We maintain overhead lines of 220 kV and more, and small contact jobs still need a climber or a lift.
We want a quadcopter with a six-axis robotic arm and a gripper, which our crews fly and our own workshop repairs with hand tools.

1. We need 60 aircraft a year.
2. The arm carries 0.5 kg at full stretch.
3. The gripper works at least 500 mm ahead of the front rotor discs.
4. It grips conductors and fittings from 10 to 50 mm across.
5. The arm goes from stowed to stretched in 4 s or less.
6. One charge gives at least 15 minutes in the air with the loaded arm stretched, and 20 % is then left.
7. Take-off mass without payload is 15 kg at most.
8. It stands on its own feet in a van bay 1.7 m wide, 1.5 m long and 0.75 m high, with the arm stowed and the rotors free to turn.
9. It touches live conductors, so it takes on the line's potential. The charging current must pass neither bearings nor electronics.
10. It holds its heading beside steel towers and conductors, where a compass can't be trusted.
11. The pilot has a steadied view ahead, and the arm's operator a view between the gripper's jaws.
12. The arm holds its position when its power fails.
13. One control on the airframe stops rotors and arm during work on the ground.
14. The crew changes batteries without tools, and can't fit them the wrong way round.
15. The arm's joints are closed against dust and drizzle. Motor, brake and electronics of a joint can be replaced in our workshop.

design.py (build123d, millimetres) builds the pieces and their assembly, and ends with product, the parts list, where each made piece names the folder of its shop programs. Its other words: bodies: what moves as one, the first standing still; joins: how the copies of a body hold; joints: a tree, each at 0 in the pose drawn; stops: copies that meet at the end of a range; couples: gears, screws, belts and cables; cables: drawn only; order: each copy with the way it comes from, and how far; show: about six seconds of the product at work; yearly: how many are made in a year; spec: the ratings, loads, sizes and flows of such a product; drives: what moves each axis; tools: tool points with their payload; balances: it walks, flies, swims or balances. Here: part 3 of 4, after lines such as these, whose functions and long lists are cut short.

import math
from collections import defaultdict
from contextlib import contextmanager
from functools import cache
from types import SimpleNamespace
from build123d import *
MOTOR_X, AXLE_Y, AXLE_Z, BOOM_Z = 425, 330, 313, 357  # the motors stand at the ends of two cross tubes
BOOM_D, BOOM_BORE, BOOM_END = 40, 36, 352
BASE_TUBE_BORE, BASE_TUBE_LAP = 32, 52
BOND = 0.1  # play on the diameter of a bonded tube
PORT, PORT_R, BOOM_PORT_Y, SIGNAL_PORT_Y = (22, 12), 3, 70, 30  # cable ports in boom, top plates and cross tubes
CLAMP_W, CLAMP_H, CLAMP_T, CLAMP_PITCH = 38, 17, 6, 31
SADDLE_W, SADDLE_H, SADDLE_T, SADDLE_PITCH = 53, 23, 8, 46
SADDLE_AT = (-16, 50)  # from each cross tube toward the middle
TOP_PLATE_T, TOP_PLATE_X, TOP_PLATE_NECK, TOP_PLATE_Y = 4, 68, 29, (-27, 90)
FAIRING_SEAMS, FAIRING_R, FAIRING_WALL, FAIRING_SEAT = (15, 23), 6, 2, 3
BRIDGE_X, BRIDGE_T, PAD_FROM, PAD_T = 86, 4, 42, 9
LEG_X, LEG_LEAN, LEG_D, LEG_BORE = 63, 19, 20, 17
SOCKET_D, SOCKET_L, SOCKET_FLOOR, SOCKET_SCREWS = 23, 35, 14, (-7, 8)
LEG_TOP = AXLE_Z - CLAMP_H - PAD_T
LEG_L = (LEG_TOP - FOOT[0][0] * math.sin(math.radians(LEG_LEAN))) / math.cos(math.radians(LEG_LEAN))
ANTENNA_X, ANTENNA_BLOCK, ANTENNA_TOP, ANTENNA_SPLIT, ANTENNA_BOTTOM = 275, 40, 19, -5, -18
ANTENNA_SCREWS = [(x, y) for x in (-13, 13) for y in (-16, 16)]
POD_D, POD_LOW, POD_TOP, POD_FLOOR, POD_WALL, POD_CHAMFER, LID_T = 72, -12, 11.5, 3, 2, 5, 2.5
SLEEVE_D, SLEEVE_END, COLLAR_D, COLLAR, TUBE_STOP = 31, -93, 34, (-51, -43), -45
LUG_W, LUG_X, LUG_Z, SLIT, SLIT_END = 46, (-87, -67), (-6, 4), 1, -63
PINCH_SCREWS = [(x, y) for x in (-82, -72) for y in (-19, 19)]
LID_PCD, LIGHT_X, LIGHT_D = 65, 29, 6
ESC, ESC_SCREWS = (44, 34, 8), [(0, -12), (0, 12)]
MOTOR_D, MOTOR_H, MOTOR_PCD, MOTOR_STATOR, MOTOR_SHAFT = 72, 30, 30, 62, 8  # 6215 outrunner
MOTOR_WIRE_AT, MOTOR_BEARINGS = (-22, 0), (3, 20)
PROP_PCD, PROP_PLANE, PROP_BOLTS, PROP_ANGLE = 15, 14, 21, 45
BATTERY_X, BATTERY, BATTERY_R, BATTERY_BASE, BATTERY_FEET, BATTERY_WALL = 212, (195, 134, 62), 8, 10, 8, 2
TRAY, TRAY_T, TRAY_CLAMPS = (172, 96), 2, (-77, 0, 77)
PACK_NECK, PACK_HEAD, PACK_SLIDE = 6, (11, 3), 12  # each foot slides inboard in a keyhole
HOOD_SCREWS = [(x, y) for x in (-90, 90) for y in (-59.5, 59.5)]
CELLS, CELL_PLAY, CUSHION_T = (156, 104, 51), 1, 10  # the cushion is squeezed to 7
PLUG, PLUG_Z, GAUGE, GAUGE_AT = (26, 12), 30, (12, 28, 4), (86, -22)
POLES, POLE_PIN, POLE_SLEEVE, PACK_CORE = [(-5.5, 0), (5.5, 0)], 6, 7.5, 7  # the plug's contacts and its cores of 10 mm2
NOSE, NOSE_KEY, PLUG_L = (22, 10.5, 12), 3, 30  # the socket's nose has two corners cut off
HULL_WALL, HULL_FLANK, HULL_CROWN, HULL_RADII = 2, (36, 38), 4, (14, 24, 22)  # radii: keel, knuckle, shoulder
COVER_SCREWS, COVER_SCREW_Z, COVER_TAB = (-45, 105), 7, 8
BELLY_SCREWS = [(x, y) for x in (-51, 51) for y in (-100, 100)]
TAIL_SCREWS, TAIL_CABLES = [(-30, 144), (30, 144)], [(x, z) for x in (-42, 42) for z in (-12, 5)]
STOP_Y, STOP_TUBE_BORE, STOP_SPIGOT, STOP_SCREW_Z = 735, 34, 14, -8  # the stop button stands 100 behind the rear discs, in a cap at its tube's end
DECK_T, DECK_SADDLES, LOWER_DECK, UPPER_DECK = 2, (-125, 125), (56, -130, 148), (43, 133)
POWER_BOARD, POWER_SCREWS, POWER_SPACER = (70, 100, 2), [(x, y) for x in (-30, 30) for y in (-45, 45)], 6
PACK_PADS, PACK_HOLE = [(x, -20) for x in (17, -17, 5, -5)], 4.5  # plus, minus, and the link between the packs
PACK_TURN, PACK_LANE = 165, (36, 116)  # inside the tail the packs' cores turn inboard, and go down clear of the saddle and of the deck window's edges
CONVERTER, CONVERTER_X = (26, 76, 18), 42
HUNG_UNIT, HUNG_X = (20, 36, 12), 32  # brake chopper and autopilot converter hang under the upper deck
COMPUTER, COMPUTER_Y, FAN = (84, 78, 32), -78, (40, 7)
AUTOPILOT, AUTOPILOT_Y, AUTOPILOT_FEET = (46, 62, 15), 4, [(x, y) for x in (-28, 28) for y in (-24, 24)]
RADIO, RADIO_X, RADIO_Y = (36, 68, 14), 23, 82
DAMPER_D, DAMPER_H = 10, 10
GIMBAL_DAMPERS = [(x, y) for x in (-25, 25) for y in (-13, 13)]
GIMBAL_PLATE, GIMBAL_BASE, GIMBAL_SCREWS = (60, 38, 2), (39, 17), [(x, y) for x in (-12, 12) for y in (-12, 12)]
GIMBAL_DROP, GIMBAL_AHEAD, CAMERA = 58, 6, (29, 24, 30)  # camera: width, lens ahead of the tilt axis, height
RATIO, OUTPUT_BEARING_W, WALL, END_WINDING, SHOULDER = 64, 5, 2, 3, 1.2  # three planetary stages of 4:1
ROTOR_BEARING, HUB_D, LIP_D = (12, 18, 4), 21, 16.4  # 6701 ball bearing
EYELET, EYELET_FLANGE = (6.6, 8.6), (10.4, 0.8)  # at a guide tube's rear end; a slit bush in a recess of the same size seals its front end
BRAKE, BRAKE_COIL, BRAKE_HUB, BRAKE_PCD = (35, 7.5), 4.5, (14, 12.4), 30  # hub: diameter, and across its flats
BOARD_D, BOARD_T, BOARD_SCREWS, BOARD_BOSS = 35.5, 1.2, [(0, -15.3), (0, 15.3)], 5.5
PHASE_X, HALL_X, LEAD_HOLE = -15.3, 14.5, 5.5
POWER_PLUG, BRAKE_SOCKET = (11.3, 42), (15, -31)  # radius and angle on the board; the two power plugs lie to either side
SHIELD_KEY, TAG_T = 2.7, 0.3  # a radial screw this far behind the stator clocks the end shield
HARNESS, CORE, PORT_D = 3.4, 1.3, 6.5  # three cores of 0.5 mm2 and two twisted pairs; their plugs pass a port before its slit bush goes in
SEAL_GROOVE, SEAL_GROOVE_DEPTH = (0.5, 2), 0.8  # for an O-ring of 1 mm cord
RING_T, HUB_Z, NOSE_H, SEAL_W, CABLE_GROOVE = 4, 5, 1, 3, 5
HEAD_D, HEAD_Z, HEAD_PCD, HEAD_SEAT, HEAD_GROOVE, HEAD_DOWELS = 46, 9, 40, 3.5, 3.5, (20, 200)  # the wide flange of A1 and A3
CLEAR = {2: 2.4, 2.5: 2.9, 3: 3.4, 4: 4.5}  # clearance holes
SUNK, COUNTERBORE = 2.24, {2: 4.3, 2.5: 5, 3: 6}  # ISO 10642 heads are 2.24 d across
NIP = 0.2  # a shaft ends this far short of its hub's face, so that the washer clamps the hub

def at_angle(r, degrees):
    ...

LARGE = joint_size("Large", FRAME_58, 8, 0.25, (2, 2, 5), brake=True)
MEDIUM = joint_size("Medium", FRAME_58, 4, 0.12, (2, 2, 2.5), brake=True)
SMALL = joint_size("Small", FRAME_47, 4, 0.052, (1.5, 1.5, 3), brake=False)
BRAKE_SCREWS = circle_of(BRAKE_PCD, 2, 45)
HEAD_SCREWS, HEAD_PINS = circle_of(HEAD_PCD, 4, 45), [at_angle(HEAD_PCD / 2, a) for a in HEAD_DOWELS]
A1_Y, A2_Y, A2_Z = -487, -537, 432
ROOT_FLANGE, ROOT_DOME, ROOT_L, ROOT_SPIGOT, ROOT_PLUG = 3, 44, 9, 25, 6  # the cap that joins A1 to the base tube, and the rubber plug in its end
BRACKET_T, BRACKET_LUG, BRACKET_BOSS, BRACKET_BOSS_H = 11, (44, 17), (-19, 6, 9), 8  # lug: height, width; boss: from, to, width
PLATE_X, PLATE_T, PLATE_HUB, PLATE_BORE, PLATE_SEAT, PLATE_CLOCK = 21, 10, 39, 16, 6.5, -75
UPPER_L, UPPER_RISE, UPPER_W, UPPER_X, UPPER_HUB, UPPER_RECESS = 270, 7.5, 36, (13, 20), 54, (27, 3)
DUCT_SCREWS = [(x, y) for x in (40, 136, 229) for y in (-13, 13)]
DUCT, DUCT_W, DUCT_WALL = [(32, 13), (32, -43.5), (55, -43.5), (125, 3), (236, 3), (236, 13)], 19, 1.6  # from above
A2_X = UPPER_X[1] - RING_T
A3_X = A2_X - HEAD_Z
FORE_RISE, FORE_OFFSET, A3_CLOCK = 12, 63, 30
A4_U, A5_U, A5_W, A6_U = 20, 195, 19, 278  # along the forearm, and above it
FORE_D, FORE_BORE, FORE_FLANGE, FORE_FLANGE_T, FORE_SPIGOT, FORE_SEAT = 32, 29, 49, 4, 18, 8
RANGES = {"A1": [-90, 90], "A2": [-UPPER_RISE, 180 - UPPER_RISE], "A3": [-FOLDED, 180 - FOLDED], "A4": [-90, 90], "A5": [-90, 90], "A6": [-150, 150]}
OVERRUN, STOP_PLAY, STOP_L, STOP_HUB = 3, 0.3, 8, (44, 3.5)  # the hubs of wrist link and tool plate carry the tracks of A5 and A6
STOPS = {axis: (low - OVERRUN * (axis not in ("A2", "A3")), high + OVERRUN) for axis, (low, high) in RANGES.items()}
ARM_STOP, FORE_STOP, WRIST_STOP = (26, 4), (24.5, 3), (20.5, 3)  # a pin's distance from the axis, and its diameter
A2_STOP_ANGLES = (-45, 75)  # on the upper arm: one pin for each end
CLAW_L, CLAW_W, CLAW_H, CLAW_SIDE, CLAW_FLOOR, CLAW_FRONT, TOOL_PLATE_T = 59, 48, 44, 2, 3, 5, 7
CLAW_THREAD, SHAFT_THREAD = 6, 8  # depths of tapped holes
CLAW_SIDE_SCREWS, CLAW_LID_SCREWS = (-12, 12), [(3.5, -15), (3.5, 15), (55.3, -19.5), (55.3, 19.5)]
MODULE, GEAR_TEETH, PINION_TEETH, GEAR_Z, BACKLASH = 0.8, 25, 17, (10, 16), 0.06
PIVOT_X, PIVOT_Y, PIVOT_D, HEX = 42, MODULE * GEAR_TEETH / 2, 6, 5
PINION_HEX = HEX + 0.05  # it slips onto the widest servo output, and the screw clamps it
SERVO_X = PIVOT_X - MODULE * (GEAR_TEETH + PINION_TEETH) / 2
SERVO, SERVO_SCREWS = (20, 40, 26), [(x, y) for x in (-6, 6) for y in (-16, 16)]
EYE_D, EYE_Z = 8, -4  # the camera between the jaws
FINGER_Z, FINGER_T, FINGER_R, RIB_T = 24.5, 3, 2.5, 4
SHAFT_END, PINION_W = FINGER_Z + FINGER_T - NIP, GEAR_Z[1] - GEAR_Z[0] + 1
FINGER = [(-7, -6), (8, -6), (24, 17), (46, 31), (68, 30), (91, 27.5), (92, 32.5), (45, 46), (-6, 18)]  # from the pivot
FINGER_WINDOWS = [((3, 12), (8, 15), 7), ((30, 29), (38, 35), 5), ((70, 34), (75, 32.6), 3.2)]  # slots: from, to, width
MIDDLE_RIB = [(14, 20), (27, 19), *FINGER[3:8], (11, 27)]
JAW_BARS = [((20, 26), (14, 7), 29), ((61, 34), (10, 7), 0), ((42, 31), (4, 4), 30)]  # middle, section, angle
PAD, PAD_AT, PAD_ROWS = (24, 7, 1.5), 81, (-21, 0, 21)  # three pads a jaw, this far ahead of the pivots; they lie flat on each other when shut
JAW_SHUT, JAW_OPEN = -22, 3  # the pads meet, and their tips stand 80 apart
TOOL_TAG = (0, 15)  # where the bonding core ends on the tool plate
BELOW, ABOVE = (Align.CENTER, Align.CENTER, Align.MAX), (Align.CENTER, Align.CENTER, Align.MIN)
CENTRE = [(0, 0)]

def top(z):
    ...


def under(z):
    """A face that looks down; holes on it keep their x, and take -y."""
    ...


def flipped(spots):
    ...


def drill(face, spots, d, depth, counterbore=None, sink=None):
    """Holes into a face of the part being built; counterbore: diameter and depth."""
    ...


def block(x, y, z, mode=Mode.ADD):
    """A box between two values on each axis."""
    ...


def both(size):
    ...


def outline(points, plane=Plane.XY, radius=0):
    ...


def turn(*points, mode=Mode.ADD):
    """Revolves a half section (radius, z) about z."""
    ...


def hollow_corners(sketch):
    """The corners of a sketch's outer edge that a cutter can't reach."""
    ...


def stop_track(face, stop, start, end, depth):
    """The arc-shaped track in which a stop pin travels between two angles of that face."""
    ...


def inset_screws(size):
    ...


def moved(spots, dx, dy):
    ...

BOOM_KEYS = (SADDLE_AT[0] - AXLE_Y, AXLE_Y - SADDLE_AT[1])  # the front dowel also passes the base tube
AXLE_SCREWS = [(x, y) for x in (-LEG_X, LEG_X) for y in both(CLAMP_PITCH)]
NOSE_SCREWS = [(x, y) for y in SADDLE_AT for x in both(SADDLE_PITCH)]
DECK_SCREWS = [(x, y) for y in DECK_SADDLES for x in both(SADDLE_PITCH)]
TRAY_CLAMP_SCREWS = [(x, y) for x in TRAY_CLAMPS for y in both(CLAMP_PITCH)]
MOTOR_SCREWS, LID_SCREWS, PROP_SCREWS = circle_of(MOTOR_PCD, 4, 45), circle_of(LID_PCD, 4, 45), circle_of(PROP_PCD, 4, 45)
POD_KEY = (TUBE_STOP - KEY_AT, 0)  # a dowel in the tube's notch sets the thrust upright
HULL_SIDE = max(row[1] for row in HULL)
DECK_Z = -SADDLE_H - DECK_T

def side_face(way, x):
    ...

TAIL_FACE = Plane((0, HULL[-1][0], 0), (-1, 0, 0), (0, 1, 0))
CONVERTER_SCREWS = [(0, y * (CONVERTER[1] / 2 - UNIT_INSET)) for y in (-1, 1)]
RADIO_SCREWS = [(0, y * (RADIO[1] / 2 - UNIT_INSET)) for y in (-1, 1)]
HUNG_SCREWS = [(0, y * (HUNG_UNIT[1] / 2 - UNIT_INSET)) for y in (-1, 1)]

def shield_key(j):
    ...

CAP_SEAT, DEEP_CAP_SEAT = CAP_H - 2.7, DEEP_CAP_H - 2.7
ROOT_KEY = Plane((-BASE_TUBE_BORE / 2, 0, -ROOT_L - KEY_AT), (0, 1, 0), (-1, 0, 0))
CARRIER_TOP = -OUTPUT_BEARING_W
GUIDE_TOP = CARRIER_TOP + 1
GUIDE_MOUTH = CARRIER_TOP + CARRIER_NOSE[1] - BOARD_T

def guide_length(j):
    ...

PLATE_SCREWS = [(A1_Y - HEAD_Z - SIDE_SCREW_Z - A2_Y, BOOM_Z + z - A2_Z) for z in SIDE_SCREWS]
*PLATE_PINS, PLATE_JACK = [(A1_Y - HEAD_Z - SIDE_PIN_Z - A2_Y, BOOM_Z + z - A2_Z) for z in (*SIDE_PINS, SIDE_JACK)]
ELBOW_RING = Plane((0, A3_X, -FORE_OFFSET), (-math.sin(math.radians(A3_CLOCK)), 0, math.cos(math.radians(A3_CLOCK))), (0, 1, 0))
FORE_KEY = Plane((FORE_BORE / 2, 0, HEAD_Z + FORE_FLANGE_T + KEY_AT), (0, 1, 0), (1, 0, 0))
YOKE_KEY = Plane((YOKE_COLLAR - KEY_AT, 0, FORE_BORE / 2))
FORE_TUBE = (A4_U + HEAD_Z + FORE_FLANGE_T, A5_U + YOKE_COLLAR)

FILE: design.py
# ================================================================ claw
CLAW_IN = (CLAW_W / 2 - CLAW_SIDE, CLAW_H / 2 - CLAW_FLOOR)  # half the room inside, across and high
PIVOTS = [(PIVOT_X, -PIVOT_Y), (PIVOT_X, PIVOT_Y)]
TOOL_FACE, TOOL_HUB = Plane((TOOL_PLATE_T, 0, 0), (0, 0, 1), (1, 0, 0)), side_face(-1, STOP_HUB[1])


def make_tool_plate():
    j = SMALL
    with BuildPart() as plate:
        block((0, TOOL_PLATE_T), both(2 * CLAW_IN[0]), both(2 * CLAW_IN[1]))
        with Locations(TOOL_HUB):
            Cylinder(STOP_HUB[0] / 2, STOP_HUB[1], align=BELOW)
        stop_track(TOOL_HUB, WRIST_STOP, *(180 + a for a in STOPS["A6"]), STOP_HUB[1])
        drill(TOOL_HUB, CENTRE, j.nose, NOSE_H, sink=j.nose + 0.6)
        through = TOOL_PLATE_T + STOP_HUB[1]
        drill(TOOL_FACE, CENTRE, 10, through)
        drill(TOOL_FACE, j.out_screws, CLEAR[j.screw], through, (COUNTERBORE[j.screw], through + HUB_Z - FORE_SEAT))
        drill(TOOL_FACE, [j.dowel], 2, through)
        drill(TOOL_FACE, [TOOL_TAG], 2, CLAW_THREAD)
        drill(top(CLAW_IN[1]), CLAW_LID_SCREWS[:2], 2.5, CLAW_THREAD)
        for way in (-1, 1):
            drill(Plane((0, way * CLAW_IN[0], 0), (1, 0, 0), (0, way, 0)), [(TOOL_PLATE_T / 2, z) for z in CLAW_SIDE_SCREWS], 2.5, CLAW_THREAD)
    return plate.part


def claw_plan(z):
    with BuildSketch(top(z)) as plan:
        Rectangle(CLAW_L, CLAW_W, align=(Align.MIN, Align.CENTER))
        fillet(plan.vertices().group_by(Axis.X)[-1], 4)
    return plan.sketch


def make_claw_body():
    with BuildPart() as body:
        extrude(claw_plan(-CLAW_H / 2), amount=CLAW_H - CLAW_FLOOR)
        with BuildSketch(top(-CLAW_IN[1])):
            with Locations((CLAW_L - CLAW_FRONT, 0)):
                RectangleRounded(2 * CLAW_L, 2 * CLAW_IN[0], 6.5, align=(Align.MAX, Align.CENTER))
        extrude(amount=CLAW_H, mode=Mode.SUBTRACT)
        drill(under(-CLAW_H / 2), PIVOTS, 8, CLAW_FLOOR)
        drill(under(-CLAW_H / 2), moved(SERVO_SCREWS, SERVO_X, 0), CLEAR[2.5], CLAW_FLOOR)
        drill(top(CLAW_IN[1]), CLAW_LID_SCREWS[2:], 2.5, CLAW_THREAD)
        drill(Plane.YZ.offset(CLAW_L), [(0, EYE_Z)], EYE_D, CLAW_FRONT)
        drill(Plane.XZ.offset(CLAW_W / 2), [(TOOL_PLATE_T / 2, z) for z in CLAW_SIDE_SCREWS], CLEAR[2.5], CLAW_W)
    return body.part


def make_claw_lid():
    with BuildPart() as lid:
        extrude(claw_plan(0), amount=CLAW_FLOOR)
        drill(top(CLAW_FLOOR), PIVOTS, 8, CLAW_FLOOR)
        drill(top(CLAW_FLOOR), CLAW_LID_SCREWS, CLEAR[2.5], CLAW_FLOOR)
    return lid.part


def gear_outline(teeth, z):
    """Involute teeth of 20 degrees, the first on +x."""
    pitch = MODULE * teeth / 2
    base, root, tip = pitch * math.cos(math.radians(20)), pitch - 1.25 * MODULE, pitch + MODULE
    involute = lambda r: math.degrees(math.tan(a := math.acos(min(base / r, 1))) - a)
    half = lambda r: 90 / teeth - math.degrees(BACKLASH / 2 / pitch) + involute(pitch) - involute(r)
    radii = [max(base, root) + (tip - max(base, root)) * k / 4 for k in range(5)]
    with BuildSketch(top(z)) as gear:
        with BuildLine():
            for k in range(teeth):
                a, after = 360 * k / teeth, 360 * (k + 1) / teeth
                Line(at_angle(root, a - half(root)), at_angle(radii[0], a - half(radii[0])))
                Spline(*[at_angle(r, a - half(r)) for r in radii])
                RadiusArc(at_angle(tip, a - half(tip)), at_angle(tip, a + half(tip)), -tip)
                Spline(*[at_angle(r, a + half(r)) for r in reversed(radii)])
                Line(at_angle(radii[0], a + half(radii[0])), at_angle(root, a + half(root)))
                RadiusArc(at_angle(root, a + half(root)), at_angle(root, after - half(root)), -root)
        make_face()
    return gear.sketch


def hexagon(z, flats):
    with BuildSketch(top(z)) as shape:
        RegularPolygon(flats / 2, 6, major_radius=False)
    return shape.sketch


def make_gear_shaft():
    journal, collar, end = (PIVOT_D - 0.02) / 2, CLAW_IN[1] - 1.1, SHAFT_END
    with BuildPart() as shaft:
        turn((0, -FINGER_Z), (journal, -FINGER_Z), (journal, -collar), (4, -collar), (4, collar), (journal, collar), (journal, FINGER_Z), (0, FINGER_Z))
        extrude(gear_outline(GEAR_TEETH, GEAR_Z[0]), amount=GEAR_Z[1] - GEAR_Z[0], dir=(0, 0, 1))
        extrude(hexagon(0, HEX - 0.03), amount=end, both=True)
        drill(top(end), CENTRE, 3, SHAFT_THREAD)
        drill(under(-end), CENTRE, 3, SHAFT_THREAD)
    return shaft.part


def make_pinion():
    with BuildPart() as pinion:
        extrude(gear_outline(PINION_TEETH, 0), amount=PINION_W, dir=(0, 0, 1))
        extrude(hexagon(0, PINION_HEX), amount=PINION_W, mode=Mode.SUBTRACT)
    return pinion.part


def make_servo_case():
    with BuildPart() as case:  # the origin lies on the claw's floor, in the middle of the case
        Box(*SERVO, align=ABOVE)
        fillet(case.edges().filter_by(Axis.Z), 1.5)
        with Locations((0, PIVOT_Y, SERVO[2])):
            Cylinder(6, 1.5, align=ABOVE)
        drill(top(SERVO[2] + 1.5), [(0, PIVOT_Y)], 7.06, 6)
        drill(under(0), SERVO_SCREWS, 2.5, 5)
    return case.part


def make_servo_output():
    with BuildPart() as output:  # z = 0 is the pinion's seat
        Cylinder(3.5, 6.9, align=BELOW)
        extrude(hexagon(0, HEX - 0.03), amount=PINION_W - NIP)
        drill(top(PINION_W - NIP), CENTRE, 3, 7)
    return output.part


def make_claw_camera():
    with BuildPart() as eye:
        turn((0, -12), (EYE_D / 2 - 0.02, -12), (EYE_D / 2 - 0.02, 0), (2.5, 0), (1.5, -1), (0, -1))
    return eye.part


JAW_SCREWS = [middle for middle, _, _ in JAW_BARS[:2]]
PAD_SEAT = Rot(0, 0, -JAW_SHUT) * Pos(PAD_AT, PAD[2] - PIVOT_Y)  # the pads' faces meet in the claw's middle plane
JAW_TIP = [*(tuple((PAD_SEAT * Pos(x, 0)).position)[:2] for x in both(PAD[0])), (88, 33), (64, 40), (58, 36), (58, 31)]


def finger_windows(windows):
    for a, b, width in windows:
        SlotCenterPoint(((a[0] + b[0]) / 2, (a[1] + b[1]) / 2), b, width, mode=Mode.SUBTRACT)


def make_finger():
    with BuildPart() as finger:
        with BuildSketch() as shape:
            add(outline(FINGER))
            fillet(hollow_corners(shape.sketch_local), 20)
            fillet([v for v in shape.vertices() if any(math.dist((v.X, v.Y), p) < 0.01 for p in FINGER)], FINGER_R)
            finger_windows(FINGER_WINDOWS)
            add(hexagon(0, HEX), mode=Mode.SUBTRACT)
        extrude(amount=FINGER_T / 2, both=True)
        drill(top(FINGER_T / 2), JAW_SCREWS, CLEAR[2.5], FINGER_T)
    return finger.part


def make_jaw_grid():
    """The middle rib and the bars between a jaw's two fingers."""
    with BuildPart() as grid:
        with BuildSketch():
            add(outline(MIDDLE_RIB, radius=FINGER_R))
            finger_windows(FINGER_WINDOWS[1:])
        extrude(amount=RIB_T / 2, both=True)
        with BuildSketch():
            for middle, size, angle in JAW_BARS:
                with Locations(middle):
                    RectangleRounded(*size, 1, rotation=angle)
        extrude(amount=FINGER_Z, both=True)
        for z in PAD_ROWS:  # a wedge carries each pad
            with BuildSketch(top(z)) as tip:
                add(outline(JAW_TIP))
                finger_windows(FINGER_WINDOWS[2:])
            extrude(tip.sketch, amount=PAD[1] / 2, both=True)
        drill(top(FINGER_Z), JAW_SCREWS, 3.5, 6.5)
        drill(under(-FINGER_Z), flipped(JAW_SCREWS), 3.5, 6.5)
    return grid.part


def make_jaw_pad():
    with BuildPart() as pad:
        with BuildSketch():
            RectangleRounded(*PAD[:2], 1)
        extrude(amount=PAD[2])
    return pad.part


# ================================================================ where each copy sits, what carries it, and the order in which it goes in
PLACES, BODIES, JOINS, JOINTS, COUPLES, DRIVES, END_STOPS, CABLES, STEPS = defaultdict(list), defaultdict(list), [], [], [], [], [], [], [[]]
UP, DOWN, AHEAD, BACK, LEFT, RIGHT = (0, 0, 1), (0, 0, -1), (0, -1, 0), (0, 1, 0), (-1, 0, 0), (1, 0, 0)
WORLD, FLIP = Location(), Rot(180, 0, 0)


def frame(origin, x, z):
    return Plane(origin, x, z).location


def point(place, *at):
    return [round(v, 4) for v in (place * Pos(*at)).position]


def heading(place, way):
    return [round(v, 6) for v in (place * Pos(*way)).position - place.position]


def copy(body, piece, place):
    PLACES[piece].append(place)
    BODIES[body].append(f"{piece}-{len(PLACES[piece])}")
    return BODIES[body][-1]


def step(names, way, travel):
    STEPS[-1].append({"put": names, "from": way, "travel": travel})
    return names


def fit(body, piece, place, way=UP, travel=40, **joins):
    """One copy, which comes in along its own axis `way`; joins name the copies that it is glued, pressed or clamped to."""
    name, = step([copy(body, piece, place)], heading(place, way), travel)
    JOINS.extend([name, other, kind] for kind, other in joins.items())
    return name


def fasten(body, piece, face, spots=CENTRE, travel=None, **joins):
    """Screws, nuts, inserts or dowels that come down on a face. Screws and plain nuts are set with medium thread locker."""
    size = piece.partition("x")[2]
    names = step([copy(body, piece, face * Pos(x, y)) for x, y in spots], heading(face, UP), travel or float(size or 6) + 3)
    JOINS.extend([name, other, kind] for name in names for kind, other in joins.items())  # an insert's "press" is its knurl melted into the plastic
    return names


@contextmanager
def aside(name, place, way, travel):
    """What is fitted inside is built on the bench, and then comes in as one."""
    STEPS.append([])
    yield
    steps = STEPS.pop()
    STEPS[0].append({"group": name, "steps": steps})
    step(["@" + name], heading(place, way), travel)


def level(place, z):
    return place * Pos(0, 0, z)


def below(place, z):
    return place * under(z).location


def hinge(name, on, moves, place, way=UP, **more):
    JOINTS.append({"name": name, "type": "hinge", "on": on, "moves": moves, "at": point(place, 0, 0, 0), "axis": heading(place, way), **more})


def drive(joint, by, rated, peak, speed, brake=False):
    DRIVES.append({"joint": joint, "by": by, "rated": rated, "peak": peak, "speed": speed, "brake": brake})


def on(body, place, *points):
    return [(body, Vector(point(place, *p))) for p in points]


def cable(d, route, finish="black rubber"):
    """Straight runs between the route's corners, which are bent to 3.3 diameters."""
    ways = [(b - a).normalized() for (_, a), (_, b) in zip(route, route[1:])]
    through = [(*route[0], ways[0])]
    for (body, at), before, after in zip(route[1:], ways, ways[1:]):
        run = 3.3 * d * math.tan(math.radians(before.get_angle(after)) / 2)
        through += [(body, at - before * run, before), (body, at + after * run, after)] if run > 0.05 else [(body, at, before)]
    strand(d, [*through, (*route[-1], ways[-1])], finish)


def strand(d, through, finish):
    CABLES.append({"d": d, "finish": finish, "through": [[body, [round(v, 2) for v in at], [round(v, 4) for v in way]] for body, at, way in through]})


# ---------------------------------------------------------------- airframe
HULL_AT = Pos(0, 0, BOOM_Z)
AXLES = {"front": Pos(0, -AXLE_Y, AXLE_Z), "rear": Pos(0, AXLE_Y, AXLE_Z) * Rot(0, 0, 180)}  # +y points to the middle
SIDES = {"right": 1, "left": -1}
DECK_TOP = SADDLE_H + DECK_T
POWER_Z = DECK_Z - POWER_SPACER - POWER_BOARD[2]
DECK_TAG = HULL_AT * Pos(*POWER_SCREWS[0], -SADDLE_H) * Rot(0, 0, -90)  # the arm's bonding core ends here, on a bare spot of the deck


def outboard(way, x, y, z):
    return Pos(way * x, y, z) * Rot(0, 0, 90 - 90 * way)


def clamp_boom(place, ys):
    for y in ys:
        saddle = fit("frame", "Boom saddle", place * frame((0, y, 0), RIGHT, BACK), BACK, 30)
        fit("frame", "Boom cap", place * frame((0, y, 0), LEFT, BACK), BACK, 30)
        if point(place, 0, y, 0)[1] in BOOM_KEYS:
            fasten("frame", "Dowel 2x8", below(place * Pos(0, y, 0), 8 - SADDLE_H), press=saddle)


def clamp_tube(place, xs, tube, keyed=False):
    for x in xs:
        upper, _ = (fit("frame", "Tube clamp", place * frame((x, 0, 0), way, RIGHT), BACK, 20, clamp=tube) for way in (BACK, AHEAD))
        if keyed:
            fasten("frame", "Dowel 2x6", place * Pos(x, 0, CLAMP_H - 6), press=upper)


def build_spine():
    boom = copy("frame", "Boom", HULL_AT)
    STEPS[-1].append({"put": [boom]})
    build_arm_root(fit("frame", "Base tube", Pos(0, -AXLE_Y, BOOM_Z), AHEAD, BASE_TUBE_LAP + 10, glue=boom))
    for place in (Pos(0, -BOOM_PORT_Y), Pos(0, BOOM_PORT_Y), Pos(0, SIGNAL_PORT_Y) * FLIP):
        fit("frame", "Port liner", HULL_AT * place, DOWN, 15, glue=boom)
    clamp_boom(HULL_AT, DECK_SADDLES)
    with aside("lower deck", WORLD, DOWN, 60):
        fit("frame", "Lower deck", level(HULL_AT, DECK_Z))
        for way, unit in ((-1, "Arm converter"), (1, "Avionics converter")):
            fit("frame", unit, HULL_AT * Pos(way * CONVERTER_X, 0, -SADDLE_H))
            fasten("frame", "Cap screw M3x6", below(HULL_AT, DECK_Z), moved(CONVERTER_SCREWS, way * CONVERTER_X, 0))
        fit("frame", "Solder tag M3", DECK_TAG, UP, 10)
        fasten("frame", "Cap screw M3x16", level(DECK_TAG, TAG_T))
        fasten("frame", "Cap screw M3x16", level(HULL_AT, -SADDLE_H), POWER_SCREWS[1:])
        fasten("frame", "Board spacer", below(HULL_AT, DECK_Z), POWER_SCREWS, 20)
        fit("frame", "Power board", below(HULL_AT, DECK_Z - POWER_SPACER))
        fasten("frame", "Lock nut M3", below(HULL_AT, POWER_Z), POWER_SCREWS)
    fasten("frame", "Cap screw M3x35", below(HULL_AT, DECK_Z), DECK_SCREWS)
    with aside("tail", WORLD, BACK, 240):
        tail, face = fit("frame", "Tail", HULL_AT), HULL_AT * TAIL_FACE.location
        fasten("frame", "Insert M3x5", level(HULL_AT, DECK_Z), TAIL_SCREWS, press=tail)
        fasten("frame", "Grommet", face, TAIL_CABLES, snap=tail)
    fasten("frame", "Cap screw M3x8", level(HULL_AT, -SADDLE_H), TAIL_SCREWS, 150)
    fit("frame", "Stop tube", Pos(0, AXLE_Y, BOOM_Z), BACK, BASE_TUBE_LAP + 10, glue=boom)
    switch = frame((0, STOP_Y, BOOM_Z), LEFT, BACK)
    with aside("stop cap", switch, UP, 40):
        fit("frame", "Stop cap", switch)
        step([copy("frame", "Stop switch", switch), copy("stop button", "Stop button", switch)], heading(switch, UP), 40)
        fit("frame", "Stop switch nut", switch, DOWN, 35)
    JOINTS.append({"name": "stop button", "type": "slide", "on": "frame", "moves": "stop button", "at": point(switch, 0, 0, 0), "axis": heading(switch, DOWN), "range": [0, 2.5]})
    for way in SIDES.values():
        fasten("frame", "Button screw M3x6", switch * side_face(way, (BOOM_BORE - BOND) / 2).location, [(0, way * STOP_SCREW_Z)])

def build_axle(end):
    axle = AXLES[end]
    plate = level(axle, CLAMP_H)
    clamp_boom(level(axle, BOOM_Z - AXLE_Z), SADDLE_AT)
    fit("frame", "Axle liner", level(axle, BOOM_Z - AXLE_Z), DOWN, 20, glue=fit("frame", "Top plate", plate, DOWN))
    fasten("frame", "Cap screw M3x35", below(plate, 0), flipped(NOSE_SCREWS))
    with aside(f"{end} axle", WORLD, DOWN, 60):
        tube = fit("frame", f"{end.title()} cross tube", axle)
        clamp_tube(axle, (-LEG_X, LEG_X), tube, keyed=True)
    with aside(f"{end} legs", WORLD, DOWN, 40):
        fit("frame", "Leg bridge", level(axle, -CLAMP_H))
        for way in SIDES.values():
            place = axle * outboard(way, LEG_X, 0, LEG_TOP - AXLE_Z) * Rot(0, -LEG_LEAN, 0)
            socket = fit("frame", "Leg socket", place, DOWN)
            fasten("frame", "Cap screw M3x16", level(axle, -CLAMP_H), [(way * (LEG_X + x), 0) for x in SOCKET_SCREWS])
            leg = fit("frame", "Leg", place, DOWN, glue=socket)
            fit("frame", "Foot", level(place, -LEG_L), DOWN, 50, glue=leg)
    fasten("frame", "Cap screw M3x45", level(plate, TOP_PLATE_T), AXLE_SCREWS)
    fit("frame", "Boom fairing", level(plate, TOP_PLATE_T), UP, 70)
    fasten("frame", "Cap screw M3x10", level(plate, TOP_PLATE_T + 2 * SADDLE_H + FAIRING_SEAT), NOSE_SCREWS, 30)
    return tube


def build_propulsion(name, pod_at, hand, tube):
    pod = fit("frame", "Motor pod", pod_at, RIGHT, 60, clamp=tube)
    fasten("frame", "Dowel 2x6", level(pod_at, COLLAR_D / 2 - 6), [POD_KEY], press=pod)
    fasten("frame", "Cap screw M3x10", level(pod_at, LUG_Z[1]), PINCH_SCREWS)
    motor, rotor = below(pod_at, POD_LOW), f"{name} rotor"
    turned = motor * Rot(0, 0, -hand * PROP_ANGLE)
    base, stator, bell = copy("frame", "Motor base", motor), copy("frame", "Motor stator", motor), copy(rotor, "Motor bell", turned)
    step([base, stator, bell, *(copy("frame", "Motor bearing", level(motor, z)) for z in MOTOR_BEARINGS)], heading(motor, UP), 20)
    fasten("frame", "Cap screw M4x8", level(pod_at, POD_LOW + POD_FLOOR), MOTOR_SCREWS, 35)
    lid_at = level(pod_at, POD_TOP)
    with aside(f"{name} lid", WORLD, UP, 20):
        lid = fit("frame", "Pod lid", lid_at)
        fit("frame", "Speed controller", lid_at, DOWN)
        fasten("frame", "Sunk screw M2.5x6", level(lid_at, LID_T), ESC_SCREWS)
        fit("frame", "Navigation light", lid_at * Pos(LIGHT_X, 0, LID_T), glue=lid)
    fasten("frame", "Sunk screw M2.5x8", level(lid_at, LID_T), LID_SCREWS)
    hinge(rotor, "frame", rotor, motor, (0, 0, hand))
    drive(rotor, [stator, bell], 1.5, 2, 4400 * 6)
    cable(4, on("frame", pod_at, (MOTOR_WIRE_AT[0] + 2, 0, POD_TOP - ESC[2]), (*MOTOR_WIRE_AT, POD_LOW - 6.5)))
    cable(1.2, on("frame", pod_at, (LIGHT_X - LIGHT_D / 2, 0, POD_TOP - 2.5), (ESC[0] / 2, 0, POD_TOP - 2.5)))
    return rotor, level(turned, MOTOR_H), hand


def build_propeller(rotor, place, hand):
    fit(rotor, "Clockwise propeller" if hand > 0 else "Anticlockwise propeller", place, UP, 20)
    fasten(rotor, "Cap screw M3x20", level(place, PROP_PLANE + 2), PROP_SCREWS)


def build_antenna(place, tube):
    fit("frame", "Antenna block", place, clamp=tube)
    fit("frame", "Antenna cradle", place, DOWN, clamp=tube)
    fasten("frame", "Cap screw M3x16", below(place, ANTENNA_BOTTOM + 3.5), ANTENNA_SCREWS)
    fit("frame", "Antenna", level(place, ANTENNA_TOP), UP, 10)


def fit_connector(body, contact, place, travel):
    return step([copy("frame", body, place), *(copy("frame", contact, place * Pos(*pole)) for pole in POLES)], heading(place, UP), travel)[0]


def build_battery(side, tube):
    place = outboard(SIDES[side], BATTERY_X, AXLE_Y, AXLE_Z)
    tray, box = level(place, CLAMP_H), level(place, CLAMP_H + TRAY_T + BATTERY_FEET)
    clamp_tube(place, TRAY_CLAMPS, tube)
    holder = fit("frame", "Battery tray", tray)
    fasten("frame", "Cap screw M3x40", below(place, -CLAMP_H), TRAY_CLAMP_SCREWS)
    fasten("frame", "Lock nut M3", level(tray, TRAY_T), TRAY_CLAMP_SCREWS)
    inlet = box * frame((-BATTERY[0] / 2, 0, PLUG_Z), BACK, LEFT)
    with aside(f"{side} battery", WORLD, UP, 30):
        base = fit("frame", "Battery base", box)
        cells = fit("frame", "Cell pack", level(box, BATTERY_WALL), glue=base)  # on double-sided tape
        fit("frame", "Cell cushion", level(box, BATTERY[2] - BATTERY_WALL / 2 - CUSHION_T), glue=cells)
        with aside(f"{side} hood", WORLD, UP, 70):
            hood = fit("frame", "Battery hood", box)
            fasten("frame", "Insert M3x5", below(box, BATTERY_BASE), HOOD_SCREWS, press=hood)
            socket = fit_connector("Battery socket", "Socket contact", inlet, 40)
            JOINS.append([socket, hood, "glue"])
            fit("frame", "Charge gauge", box * Pos(*GAUGE_AT, BATTERY[2]), glue=hood)
        fasten("frame", "Cap screw M3x12", below(box, 4), HOOD_SCREWS)
    STEPS[-1][-1] = {"put": [f"@{side} battery"], "path": [[SIDES[side] * PACK_SLIDE, 0, 0], [0, 0, 30]]}  # down through the keyholes, then inboard
    JOINS.append([base, holder, "snap"])
    JOINS.append([fit_connector("Battery plug", "Plug contact", inlet, 12), socket, "press"])  # it pulls out by hand, held by its sprung contacts
    way, low = SIDES[side], POWER_Z - 24
    colours = ("red rubber", "black rubber")[::way]  # of the core to the outer pad, and of that to the link between the packs
    for y, (x, z), (pad, row), finish in zip(both(POLES[1][0] - POLES[0][0]), TAIL_CABLES[2:], PACK_PADS[::2], colours):
        start, out = (way * (BATTERY_X - BATTERY[0] / 2 - PLUG_L + 8), AXLE_Y + y, point(inlet, 0, 0, 0)[2] - BOOM_Z), way * x
        lane = (out, PACK_TURN, z), (way * PACK_LANE[0], PACK_LANE[1], z)
        cable(PACK_CORE, on("frame", HULL_AT, start, (out - way * y, *start[1:]), (out, 215, z), *lane, (way * (pad + 8), 58, low), (way * pad, -row, low), (way * pad, -row, POWER_Z)), finish)
        cable(PACK_CORE, on("frame", box, (10.5 - BATTERY[0] / 2, way * y, PLUG_Z), (-CELLS[0] / 2 - 5, way * y, PLUG_Z)), finish)
    cable(1.5, on("frame", box, (*GAUGE_AT, BATTERY[2] - 6), (*GAUGE_AT, PLUG_Z + 10), (CELLS[0] / 2, GAUGE_AT[1], PLUG_Z + 10)))


GIMBAL_AT = level(AXLES["front"], -CLAMP_H - BRIDGE_T - DAMPER_H - GIMBAL_PLATE[2] - GIMBAL_DROP)


def build_gimbal():
    plate, eye = level(GIMBAL_AT, GIMBAL_DROP), GIMBAL_AT * Pos(0, -GIMBAL_AHEAD, 0)
    for x, y in GIMBAL_DAMPERS:
        fit("frame", "Damper", plate * Pos(x, y, GIMBAL_PLATE[2] + DAMPER_H), DOWN, 10)
    with aside("gimbal", WORLD, DOWN, 20):
        parts = [copy("frame", "Gimbal base", GIMBAL_AT), copy("pan arm", "Gimbal pan arm", GIMBAL_AT), copy("roll arm", "Gimbal roll arm", GIMBAL_AT), copy("camera", "Gimbal camera", eye)]
        step(parts, UP, 20)
        fit("frame", "Gimbal plate", plate)
        fasten("frame", "Cap screw M3x6", level(plate, GIMBAL_PLATE[2]), GIMBAL_SCREWS)
    fasten("frame", "Cap screw M3x6", below(plate, 0), GIMBAL_DAMPERS)
    hinge("camera pan", "frame", "pan arm", GIMBAL_AT, range=[-150, 150])
    hinge("camera roll", "pan arm", "roll arm", GIMBAL_AT, BACK, range=[-30, 30])
    hinge("camera tilt", "roll arm", "camera", eye, LEFT, range=[-90, 30])
    for k, axis in enumerate(("pan", "roll", "tilt")):
        drive(f"camera {axis}", parts[k:k + 2], 0.03, 0.08, 100)


def build_avionics():
    deck = level(HULL_AT, DECK_TOP)
    with aside("upper deck", WORLD, UP, 30):
        fit("frame", "Upper deck", level(HULL_AT, SADDLE_H))
        for unit, x, y, spots in (("Computer", 0, COMPUTER_Y, inset_screws(COMPUTER)), ("Radio", RADIO_X, RADIO_Y, RADIO_SCREWS), ("Satellite receiver", -RADIO_X, RADIO_Y, RADIO_SCREWS)):
            fit("frame", unit, deck * Pos(x, y))
            fasten("frame", "Cap screw M3x6", below(deck, -DECK_T), flipped(moved(spots, x, y)))
        for unit, x in (("Brake chopper", -HUNG_X), ("Autopilot converter", HUNG_X)):
            fit("frame", unit, below(deck * Pos(x, AUTOPILOT_Y), -DECK_T))
            fasten("frame", "Cap screw M3x6", deck, moved(HUNG_SCREWS, x, AUTOPILOT_Y))
        feet = moved(AUTOPILOT_FEET, 0, AUTOPILOT_Y)
        fasten("frame", "Damper", level(deck, DAMPER_H), feet)
        fasten("frame", "Cap screw M3x6", below(deck, -DECK_T), flipped(feet))
        fit("frame", "Flight controller", deck * Pos(0, AUTOPILOT_Y, DAMPER_H))
        fasten("frame", "Nut M3", level(deck, DAMPER_H + 2), feet)
    fasten("frame", "Cap screw M3x8", deck, DECK_SCREWS)


def close_cover():
    sides = [(way, [(y, way * COVER_SCREW_Z) for y in COVER_SCREWS]) for way in SIDES.values()]
    with aside("belly", WORLD, DOWN, 100):
        belly = fit("frame", "Belly", HULL_AT)
        fasten("frame", "Insert M3x5", level(HULL_AT, DECK_Z), BELLY_SCREWS, press=belly)
        for way, spots in sides:
            fasten("frame", "Insert M3x5", HULL_AT * side_face(way, HULL_SIDE - HULL_WALL - 0.05).location, spots, press=belly)
    fasten("frame", "Cap screw M3x8", level(HULL_AT, -SADDLE_H), BELLY_SCREWS)
    fit("frame", "Cover", HULL_AT, UP, 130)
    for way, spots in sides:
        fasten("frame", "Button screw M3x8", HULL_AT * side_face(way, HULL_SIDE).location, spots)


# ---------------------------------------------------------------- arm
A1 = frame((0, A1_Y, BOOM_Z), UP, AHEAD)
SHOULDER_PLATE = frame((PLATE_X, A2_Y, A2_Z), BACK, RIGHT)
UPPER = frame((0, A2_Y, A2_Z), BACK, RIGHT) * Rot(0, 0, UPPER_RISE)
FORE = Pos(*point(UPPER, UPPER_L, 0, 0)) * Rot(-FORE_RISE, 0, 0) * frame((0, 0, FORE_OFFSET), AHEAD, UP)
WRIST, CLAW = FORE * Pos(A5_U, 0, 0), FORE * Pos(A6_U + HUB_Z + STOP_HUB[1], 0, 0)
AXES = {  # size, the housing's place and body, the output's place and body, the cap and its screws
    "A1": (LARGE, A1, "frame", A1, "shoulder", "Root cap", "Cap screw M2.5x8", ROOT_FLANGE),
    "A2": (LARGE, level(UPPER, A2_X), "upper arm", level(SHOULDER_PLATE, -HUB_Z) * Rot(0, 0, PLATE_CLOCK), "shoulder", "Shoulder cap", "Cap screw M2.5x16", DEEP_CAP_SEAT),
    "A3": (MEDIUM, FORE * ELBOW_RING.location, "elbow", UPPER * frame((UPPER_L, 0, A3_X), LEFT, UP), "upper arm", "Elbow cap", "Cap screw M2.5x12", CAP_SEAT),
    "A4": (SMALL, FORE * frame((A4_U, 0, 0), AHEAD, RIGHT), "elbow", FORE * frame((A4_U, 0, 0), UP, RIGHT), "forearm", "Small cap", "Cap screw M2x12", CAP_SEAT),
    "A5": (SMALL, WRIST * frame((0, 0, A5_W), LEFT, UP), "forearm", level(WRIST, A5_W), "wrist", "Small cap", "Cap screw M2x12", CAP_SEAT),
    "A6": (SMALL, FORE * frame((A6_U, 0, 0), AHEAD, RIGHT), "wrist", FORE * frame((A6_U, 0, 0), UP, RIGHT), "claw", "Small cap", "Cap screw M2x12", CAP_SEAT),
}
RATINGS = {"A1": (14, 36, 90), "A2": (14, 36, 90), "A3": (6.4, 16, 90), "A4": (3, 7.5, 120), "A5": (3, 7.5, 120), "A6": (3, 7.5, 180)}
AFTER = {"A3": {"after": {"A2": 90}}}  # the elbow opens fully only once the upper arm is raised
CLAW_TAG = CLAW * TOOL_FACE.location * Pos(*TOOL_TAG) * Rot(0, 0, -90)
TAG_TURN = 104  # from a board screw's radius to its solder tag, whose tail then lies on the same circle


def fit_bearing(name, outer_body, inner_body, place, way):
    return step([copy(outer_body, f"{name} outer ring", place), copy(inner_body, f"{name} inner ring", place)], heading(place, way), 50)


def build_actuator(axis):
    """Motor, brake and gears are built in from both ends; shield, brake and board come off again without breaking a bond."""
    j, case, fixed, out, turning, *_ = AXES[axis]
    rotor = f"{axis} rotor"
    housing = fit(fixed, f"{j.name} housing", case)
    front = fit_bearing("Rotor bearing", fixed, rotor, level(case, j.z_gear - 1 - ROTOR_BEARING[2]), DOWN)
    stator, windings = step([copy(fixed, f"{j.name} stator", case), copy(fixed, f"{j.name} windings", case)], heading(case, DOWN), 40)
    with aside(rotor, case, DOWN, 50):
        shaft = fit(rotor, f"{j.name} shaft", case)
        magnets = fit(rotor, f"{j.name} magnet rotor", case, DOWN, glue=shaft)
        fit(rotor, "Guide bush", level(case, j.z_tail), DOWN, 10, press=shaft)
    with aside(f"{axis} shield", case, DOWN, 20):
        shield = fit(fixed, f"{j.family} shield", level(case, j.z_back))
        rear = fit_bearing("Rotor bearing", fixed, rotor, level(case, j.z_rear), UP)
        fasten(fixed, "Lead sleeve", level(case, j.z_web - 2), j.lead_holes, 15, press=shield)
        if j.brake:
            step([copy(fixed, "Brake body", level(case, j.z_web)), copy(rotor, "Brake disc", level(case, j.z_web))], heading(case, UP), 15)
            fasten(fixed, "Sunk screw M2x4", below(case, j.z_shield), flipped(BRAKE_SCREWS))
    fasten(fixed, f"Sunk screw M2x{j.key_screw}", level(case * shield_key(j).location, -j.key_sunk))
    sun = fit(rotor, f"{j.name} sun gear", case, UP, 30)
    with aside(f"{axis} gears", case, UP, 55):
        _, carrier = step([copy(fixed, f"{j.name} gear ring", case), copy(turning, f"{j.name} planet carrier", out)], heading(case, UP), 30)
        guide = fit(turning, f"{j.name} guide tube", level(out, GUIDE_TOP - guide_length(j)), DOWN, 25, glue=carrier)
    race = fit_bearing(f"{j.family} output bearing", fixed, turning, level(case, -OUTPUT_BEARING_W), UP)
    fit(turning, "Output encoder magnet", level(out, GUIDE_TOP - guide_length(j)), DOWN, 10, press=guide)
    face = below(case, j.z_board - BOARD_T)
    fit(fixed, "Eyelet", face, UP, 10, glue=fit(fixed, "Driver board", below(case, j.z_board), UP))
    for (x, y), turned in zip(BOARD_SCREWS, (-90 - TAG_TURN, 90 + TAG_TURN)):
        fit(fixed, "Solder tag M2", face * Pos(x, y) * Rot(0, 0, turned), UP, 10)
    fasten(fixed, "Cap screw M2x5", level(face, TAG_T), BOARD_SCREWS)
    fit(turning, "Output cable bush", level(out, GUIDE_MOUTH), UP, 15, press=carrier)  # once the lead is drawn through the guide tube
    JOINS.extend([[front[0], housing, "glue"], [front[1], shaft, "press"], [rear[0], shield, "glue"], [rear[1], shaft, "press"], [race[0], housing, "press"], [stator, housing, "glue"]])
    own = fixed not in ("upper arm", "elbow") or axis == "A4"  # A2 and A3 turn their own housings
    hinge(axis, *((fixed, turning) if own else (turning, fixed)), case, DOWN if axis == "A3" else UP, range=RANGES[axis], **AFTER.get(axis, {}))
    hinge(rotor, fixed, rotor, case, DOWN if axis == "A2" else UP)
    COUPLES.append({"follows": rotor, "drive": axis, "ratio": RATIO, "between": [sun, carrier], "unit": True})
    drive(axis, [stator, magnets], *RATINGS[axis], j.brake)
    return race[1]


def close_actuator(axis, link, race, head=None):
    """The link's ring is screwed on; seal, dowel and flange follow."""
    j, case, fixed, out, turning, *_ = AXES[axis]
    fasten(fixed, f"Sunk screw M{j.screw}x10", level(case, RING_T), j.ring_screws)
    fit(fixed, f"{j.family} lip seal", level(case, 0.5), UP, 15, press=link)
    flange = fit(turning, head or f"{j.family} flange", out, UP, 20, press=race)
    fasten(turning, "Dowel 2x16", level(out, CARRIER_TOP - 2.5), [j.dowel], 22, press=flange)
    if head:
        fasten(turning, f"Cap screw M{j.screw}x12", level(out, HEAD_SEAT), j.out_screws, 22)
        fasten(turning, "Dowel 2x8", level(out, HEAD_Z - 4), HEAD_PINS, press=flange)
    return flange


def hang_actuator(axis, link, head=None):
    with aside(f"{axis} actuator", AXES[axis][1], DOWN, 12):
        race = build_actuator(axis)
    return close_actuator(axis, link, race, head)


def fit_cap(axis):
    """A cap goes on once both of its joint's leads are drawn in and plugged."""
    j, case, fixed, _, _, name, screw, seat = AXES[axis]
    with aside(f"{axis} cap", case, DOWN, 10):
        cap = fit(fixed, name, level(case, j.z_end))
        fit(fixed, f"{j.family} O-ring", level(case, j.z_end + sum(SEAL_GROOVE) / 2), UP, 10)
        fit(fixed, "Cable bush 3.4", case * frame((j.od / 2, 0, j.z_port), UP, RIGHT), UP, 10, press=cap)
    fasten(fixed, screw, below(case, j.z_end - seat), j.cap_screws)


def screw_hub(axis, size, seat):
    j, _, _, out, turning, *_ = AXES[axis]
    fasten(turning, f"Cap screw M{j.screw}x{size}", level(out, seat), j.out_screws, 40)


def stop_pins(axis, link, stop, *angles):
    """Pins in the ring that holds an actuator, at these angles from its cable port."""
    (r, d), (_, case, fixed, *_) = stop, AXES[axis]
    return fasten(fixed, f"Stop pin {d}x{STOP_L}", case, [at_angle(r, a) for a in angles], press=link)


def end_stops(axis, pins, track):
    END_STOPS.extend({"joint": axis, "at": at, "between": [pin, track]} for at, pin in zip(STOPS[axis], pins * 2))


def build_arm_root(base_tube):
    j, case, _, _, _, name, screw, seat = AXES["A1"]
    with aside("root cap", case, UP, ROOT_SPIGOT + 10):
        cap = fit("frame", name, level(case, j.z_end), glue=base_tube)
        fasten("frame", "Dowel 2x4", level(level(case, j.z_end) * ROOT_KEY.location, -2), press=cap)
        fit("frame", f"{j.family} O-ring", level(case, j.z_end + sum(SEAL_GROOVE) / 2), UP, 10)
    fit("frame", "Root plug", level(case, j.z_end - ROOT_L - ROOT_SPIGOT), UP, 45, press=cap)  # once the harness is drawn through
    with aside("A1 actuator", case, UP, 15):
        race = build_actuator("A1")
        close_actuator("A1", fit("frame", "Bearing retainer", case), race, "Wide flange")
    fasten("frame", screw, below(case, j.z_end - seat), j.cap_screws)


def build_arm():
    head = level(A1, HEAD_Z)
    with aside("shoulder bracket", head, UP, 20):
        bracket = fit("shoulder", "Shoulder bracket", head)
        end_stops("A1", fasten("shoulder", f"Stop pin {ARM_STOP[1]}x{STOP_L}", below(head, STOP_L / 2), [(ARM_STOP[0], 0)], press=bracket), "Bearing retainer-1")
    fasten("shoulder", "Cap screw M3x12", level(head, BRACKET_T - 3), HEAD_SCREWS, 25)
    fit("shoulder", "Cable bush 3.4", level(head, BRACKET_T), UP, 20, press=bracket)
    fasten("shoulder", "Dowel 2x10", level(SHOULDER_PLATE, -5), PLATE_PINS, press=bracket)
    plate = fit("shoulder", "Shoulder plate", SHOULDER_PLATE)
    fasten("shoulder", "Cap screw M2.5x12", level(SHOULDER_PLATE, PLATE_T - 3), PLATE_SCREWS)
    with aside("upper arm", UPPER, DOWN, 40):
        link = fit("upper arm", "Upper arm", UPPER)
        hang_actuator("A2", link)
        end_stops("A2", stop_pins("A2", link, ARM_STOP, *A2_STOP_ANGLES), plate)
    screw_hub("A2", 20, HUB_Z + PLATE_SEAT)
    fit_cap("A2")
    fit("upper arm", "Cable duct", UPPER, DOWN)
    fasten("upper arm", "Cap screw M2.5x8", below(UPPER, UPPER_X[0] - 2), DUCT_SCREWS)
    with aside("elbow", UPPER, DOWN, 60):
        elbow = fit("elbow", "Elbow bracket", FORE)
        hang_actuator("A3", elbow, "Wide flange")
        end_stops("A3", stop_pins("A3", elbow, ARM_STOP, A3_CLOCK), link)
    fasten("upper arm", "Sunk screw M3x8", UPPER * Pos(UPPER_L, 0, UPPER_X[1]), HEAD_SCREWS)
    fit_cap("A3")
    flange = hang_actuator("A4", elbow, "Forearm flange")
    end_stops("A4", stop_pins("A4", elbow, FORE_STOP, 90), flange)
    out = AXES["A4"][3]
    with aside("forearm", out, UP, 15):
        root = fit("forearm", "Forearm root", out)
        fasten("forearm", "Dowel 2x4", level(out * FORE_KEY.location, -2.5), press=root)
        tube = fit("forearm", "Forearm tube", FORE * frame((FORE_TUBE[0], 0, 0), UP, RIGHT), glue=root)
        yoke = fit("forearm", "Wrist yoke", WRIST, RIGHT, glue=tube)
        fasten("forearm", "Dowel 2x4", level(WRIST * YOKE_KEY.location, -2.5), press=yoke)
        hang_actuator("A5", yoke)
        pins = stop_pins("A5", yoke, WRIST_STOP, 0)
        with aside("wrist", WRIST, UP, 70):
            wrist = fit("wrist", "Wrist link", WRIST)
            hang_actuator("A6", wrist)
            fit_cap("A6")
        end_stops("A5", pins, wrist)
        screw_hub("A5", 16, FORE_SEAT)
        fit_cap("A5")
    for way in SIDES.values():  # these screws come in from the side, behind the wrist
        screws = fasten("forearm", "Cap screw M2.5x8", level(out, HEAD_Z + FORE_FLANGE_T), [(x, y) for x, y in HEAD_SCREWS if way * y > 0])
        STEPS[-1][-1] = {"put": screws, "path": [heading(out, (0, 0, 25)), heading(out, (0, way * 60, 0))]}
    fit_cap("A4")
    end_stops("A6", stop_pins("A6", wrist, WRIST_STOP, 0), fit("claw", "Tool plate", CLAW, RIGHT))
    screw_hub("A6", 16, FORE_SEAT)
    fit("claw", "Solder tag M2", CLAW_TAG, UP, 10)
    fasten("claw", "Cap screw M2x5", level(CLAW_TAG, TAG_T))


def build_jaw(side, pivot):
    body, place = f"{side} jaw", pivot if side == "right" else pivot * FLIP
    fit(body, "Finger", level(place, FINGER_Z + FINGER_T / 2), UP, 15)
    with aside(body, place, BACK, 60):
        grid = fit(body, "Jaw grid", place)
        fasten(body, "Insert M2.5x4", level(place, FINGER_Z), JAW_SCREWS, press=grid)
        fasten(body, "Insert M2.5x4", below(place, -FINGER_Z), flipped(JAW_SCREWS), press=grid)
        for z in PAD_ROWS:
            fit(body, "Jaw pad", place * PAD_SEAT * frame((0, 0, z), RIGHT, AHEAD), UP, 10, glue=grid)
    fit(body, "Finger", level(place, -FINGER_Z - FINGER_T / 2), DOWN, 15)
    for face, spots in ((level(place, FINGER_Z + FINGER_T), JAW_SCREWS), (below(place, -FINGER_Z - FINGER_T), flipped(JAW_SCREWS))):
        fasten(body, "Button screw M2.5x8", face, spots)
        fasten(body, "Washer M3", face)
        fasten(body, "Button screw M3x6", level(face, 0.5))


def build_claw():
    pivots = {side: CLAW * Pos(PIVOT_X, way * PIVOT_Y) for side, way in SIDES.items()}
    seat, lid_at = CLAW * Pos(SERVO_X, PIVOT_Y, GEAR_Z[0] - 0.5), level(CLAW, CLAW_IN[1])
    with aside("claw", CLAW, RIGHT, 20):
        body = fit("claw", "Claw body", CLAW)
        fit("claw", "Claw camera", CLAW * frame((CLAW_L, 0, EYE_Z), BACK, RIGHT), glue=body)
        fasten("claw", "Bush", level(CLAW, -CLAW_IN[1]), PIVOTS, 45, press=body)
        servo = step([copy("claw", "Servo case", CLAW * Pos(SERVO_X, 0, -CLAW_IN[1])), copy("pinion", "Servo output", seat)], heading(CLAW, UP), 45)
        fasten("claw", "Button screw M2.5x6", below(CLAW, -CLAW_H / 2), moved(SERVO_SCREWS, SERVO_X, 0))
        pinion = fit("pinion", "Pinion", seat, UP, 15)
        fasten("pinion", "Washer M3", level(seat, PINION_W))
        fasten("pinion", "Button screw M3x6", level(seat, PINION_W + 0.5))
        right, left = fit("right jaw", "Gear shaft", pivots["right"], UP, 50), fit("left jaw", "Gear shaft", pivots["left"] * Rot(0, 0, 180), UP, 50)
        with aside("claw lid", CLAW, UP, 20):
            lid = fit("claw", "Claw lid", lid_at)
            fasten("claw", "Bush", below(lid_at, 0), PIVOTS, press=lid)
        fasten("claw", "Button screw M2.5x6", level(lid_at, CLAW_FLOOR), CLAW_LID_SCREWS[2:])
        for side, pivot in pivots.items():
            build_jaw(side, pivot)
    fasten("claw", "Button screw M2.5x6", level(lid_at, CLAW_FLOOR), CLAW_LID_SCREWS[:2])
    for way in SIDES.values():
        fasten("claw", "Button screw M2.5x6", CLAW * frame((0, way * CLAW_W / 2, 0), RIGHT, (0, way, 0)), [(TOOL_PLATE_T / 2, z) for z in CLAW_SIDE_SCREWS])
    hinge("claw", "claw", "right jaw", pivots["right"], range=[JAW_SHUT, JAW_OPEN])
    hinge("left jaw", "claw", "left jaw", pivots["left"])
    hinge("pinion", "claw", "pinion", seat)
    COUPLES.append({"follows": "left jaw", "drive": "claw", "ratio": -1, "between": [left, right]})
    COUPLES.append({"follows": "pinion", "drive": "claw", "ratio": -GEAR_TEETH / PINION_TEETH, "between": [pinion, right]})
    drive("claw", servo, 1.4, 3, 120)  # 8.6 N on each jaw's pads at the rated torque; the servo's current limit sets the peak


def through_joint(axis):
    """The harness turns with a guide tube: it is loose in the driver board's eyelet, and sealed in the output's bush."""
    j, case, fixed, out, turning, *_ = AXES[axis]
    return on(fixed, case, (0, 0, j.z_board - BOARD_T - EYELET_FLANGE[1])) + on(turning, out, (0, 0, GUIDE_TOP - 4))


def at_port(axis):
    """From inside a cap out through its bush."""
    j, case, fixed, *_ = AXES[axis]
    return on(fixed, case, (j.od / 2 - 6, 0, j.z_port), (j.od / 2 - 2, 0, j.z_port))


def wind(body, face, rows, finish):
    """A core that curves through these places over a face: radius, angle and height."""
    at = [Vector(point(face, *at_angle(r, a), h)) for r, a, h in rows]
    ways = [((b - p).normalized() + (p - a).normalized() if 0 < k < len(at) - 1 else b - a).normalized() for k, (a, p, b) in enumerate(zip(at[:1] + at, at, at[1:] + at[-1:]))]
    strand(CORE, [(body, p, way) for p, way in zip(at, ways)], finish)


ROOT_ENTRY = (9, -50, 17)  # where the harness reaches A1 from the base tube: radius, angle, height over its board


def wire_actuator(axis):
    """Under the cap each lead's cores lie in a loose coil, which takes up the joint's twist and lets the cap come off."""
    j, case, fixed, *_ = AXES[axis]
    face, (plug, angle), tag, high = below(case, j.z_board - BOARD_T), POWER_PLUG, BOARD_SCREWS[1][1], 5.5
    mouth, port = angle + 22, j.z_board - BOARD_T - j.z_port
    for k, (outgoing, incoming) in enumerate((("black", "red"), ("red", "black"), ("green", "green"))):  # the twisted pairs of CAN and video beside these are left out
        lane, bond = (k - 1) * CORE, k == 2
        coil = [(1, 225 + 90 * k, 0.8), (2.8, 292 + 26 * k, 4.4), (7.8 + lane / 2, 300 + 8 * k, high), *((plug + lane, a, high) for a in (265, 220, 175))]
        wind(fixed, face, coil + ([(tag - 0.8, 135, 4.6), (tag, 114, 3.7)] if bond else [(plug + lane, 130, high), (plug + 2 * k - 1, 97, 3), (plug + 2 * k - 1, mouth, 1)]), f"{outgoing} rubber")
        r = tag + 0.3 + lane
        entry = [(ROOT_ENTRY[0] + lane, *ROOT_ENTRY[1:]), (10.5 + lane, -20, 8.5), (12.5 + lane, 15, high)] if axis == "A1" else [(j.od / 2 - 5, 3 * lane, port), (14.2 + lane / 2, 13 + 3 * lane, high - 1), (13.8 + lane, 34, high)]
        coil = [*entry, *((r, a, high) for a in (65, 105, 145, 190))]
        wind(fixed, face, coil + ([(r, 220, high - 0.3), (tag, 246, 3.7)] if bond else [(plug + 2 * k + 0.2, 240, 3.2), (plug + 2 * k - 1, 270, 1.6), (plug + 2 * k - 1, 360 - mouth, 1)]), f"{incoming} rubber")
    x, coils, socket = j.stator_bore / 2 + 1.5, j.z_back - END_WINDING, j.z_board + 1.2
    bend = j.z_web - (0 if j.brake else 1)
    cable(2, on(fixed, case, (-x, 0, coils), (-x, 0, bend), (PHASE_X, 0, j.z_board)), "copper")  # three phase leads as one
    cable(1.4, on(fixed, case, (x, -1, coils), (x, -1, j.z_shield + 0.5), (min(HALL_X + 1.9, x + 1.5), -1, socket)))
    if j.brake:
        x = BRAKE[0] / 2 + 0.5
        cable(1, on(fixed, case, (x, 0.4, j.z_web + 3), (x, 0.4, socket)) + on(fixed, face, (*at_angle(*BRAKE_SOCKET), -BOARD_T - 1.2)))

def lay_arm_harness():
    for axis in AXES:
        wire_actuator(axis)
    side, low, start = A2_X + LARGE.z_port, -38, (-CONVERTER_X, 2 - CONVERTER[1] / 2, 5 - SADDLE_H)
    r, angle, height = ROOT_ENTRY
    cable(HARNESS, on("frame", HULL_AT, start, (-CONVERTER_X, -62, start[2]), (-30, -100, low + 6), (0, -100, low), (0, -BOOM_PORT_Y, low), (0, -BOOM_PORT_Y, -6), (0, -100, -6), (-12.5, -160, -3.5), (-12.5, -AXLE_Y - 25, -3.5))
          + on("frame", below(A1, LARGE.z_board - BOARD_T), (*at_angle(r, angle), height + 20), (*at_angle(r, angle), height)))
    cable(CORE, on("frame", HULL_AT, (start[0] + 2, -58, start[2] - 1)) + on("frame", DECK_TAG, (10, 0, 1)), "green rubber")
    groove = HUB_Z + CABLE_GROOVE - 2
    cable(HARNESS, through_joint("A1") + on("shoulder", A1, (0, 0, HEAD_Z + BRACKET_T + 14)) + on("shoulder", AXES["A2"][3], (51, 0, groove), (0, 0, groove)) + through_joint("A2")[::-1])
    groove = A2_X - HEAD_GROOVE / 2
    cable(HARNESS, at_port("A2") + on("upper arm", UPPER, (DUCT[2][0], 0, side), (DUCT[3][0] - 2, 0, 8), (205, 0, 8), (226, 0, groove), (UPPER_L, 0, groove)) + through_joint("A3")[::-1])
    cable(HARNESS, at_port("A3") + on("elbow", AXES["A3"][1], (44, 0, MEDIUM.z_port)) + on("elbow", AXES["A4"][1], (39, 0, SMALL.z_port)) + at_port("A4")[::-1])
    cable(HARNESS, through_joint("A4") + on("forearm", WRIST, (-47, 0, 0), (-31, 0, A5_W + SMALL.z_port)) + at_port("A5")[::-1])
    groove = A5_W + HUB_Z + HARNESS / 2
    cable(HARNESS, through_joint("A5") + on("wrist", WRIST, (0, 0, groove), (30, 0, groove), (A6_U - A5_U + SMALL.z_port, -36, 22)) + on("wrist", AXES["A6"][1], (36, 0, SMALL.z_port)) + at_port("A6")[::-1])
    cable(HARNESS, through_joint("A6") + on("claw", CLAW, (SERVO_X - SERVO[0] / 2, 0, 0)))
    cable(CORE, on("claw", CLAW, (TOOL_PLATE_T + 5, -HARNESS / 2, 0)) + on("claw", CLAW_TAG, (6.5, 0, 3.9)), "green rubber")
    cable(1.2, on("claw", CLAW, (SERVO_X + SERVO[0] / 2, 0, EYE_Z), (CLAW_L - 12, 0, EYE_Z)))
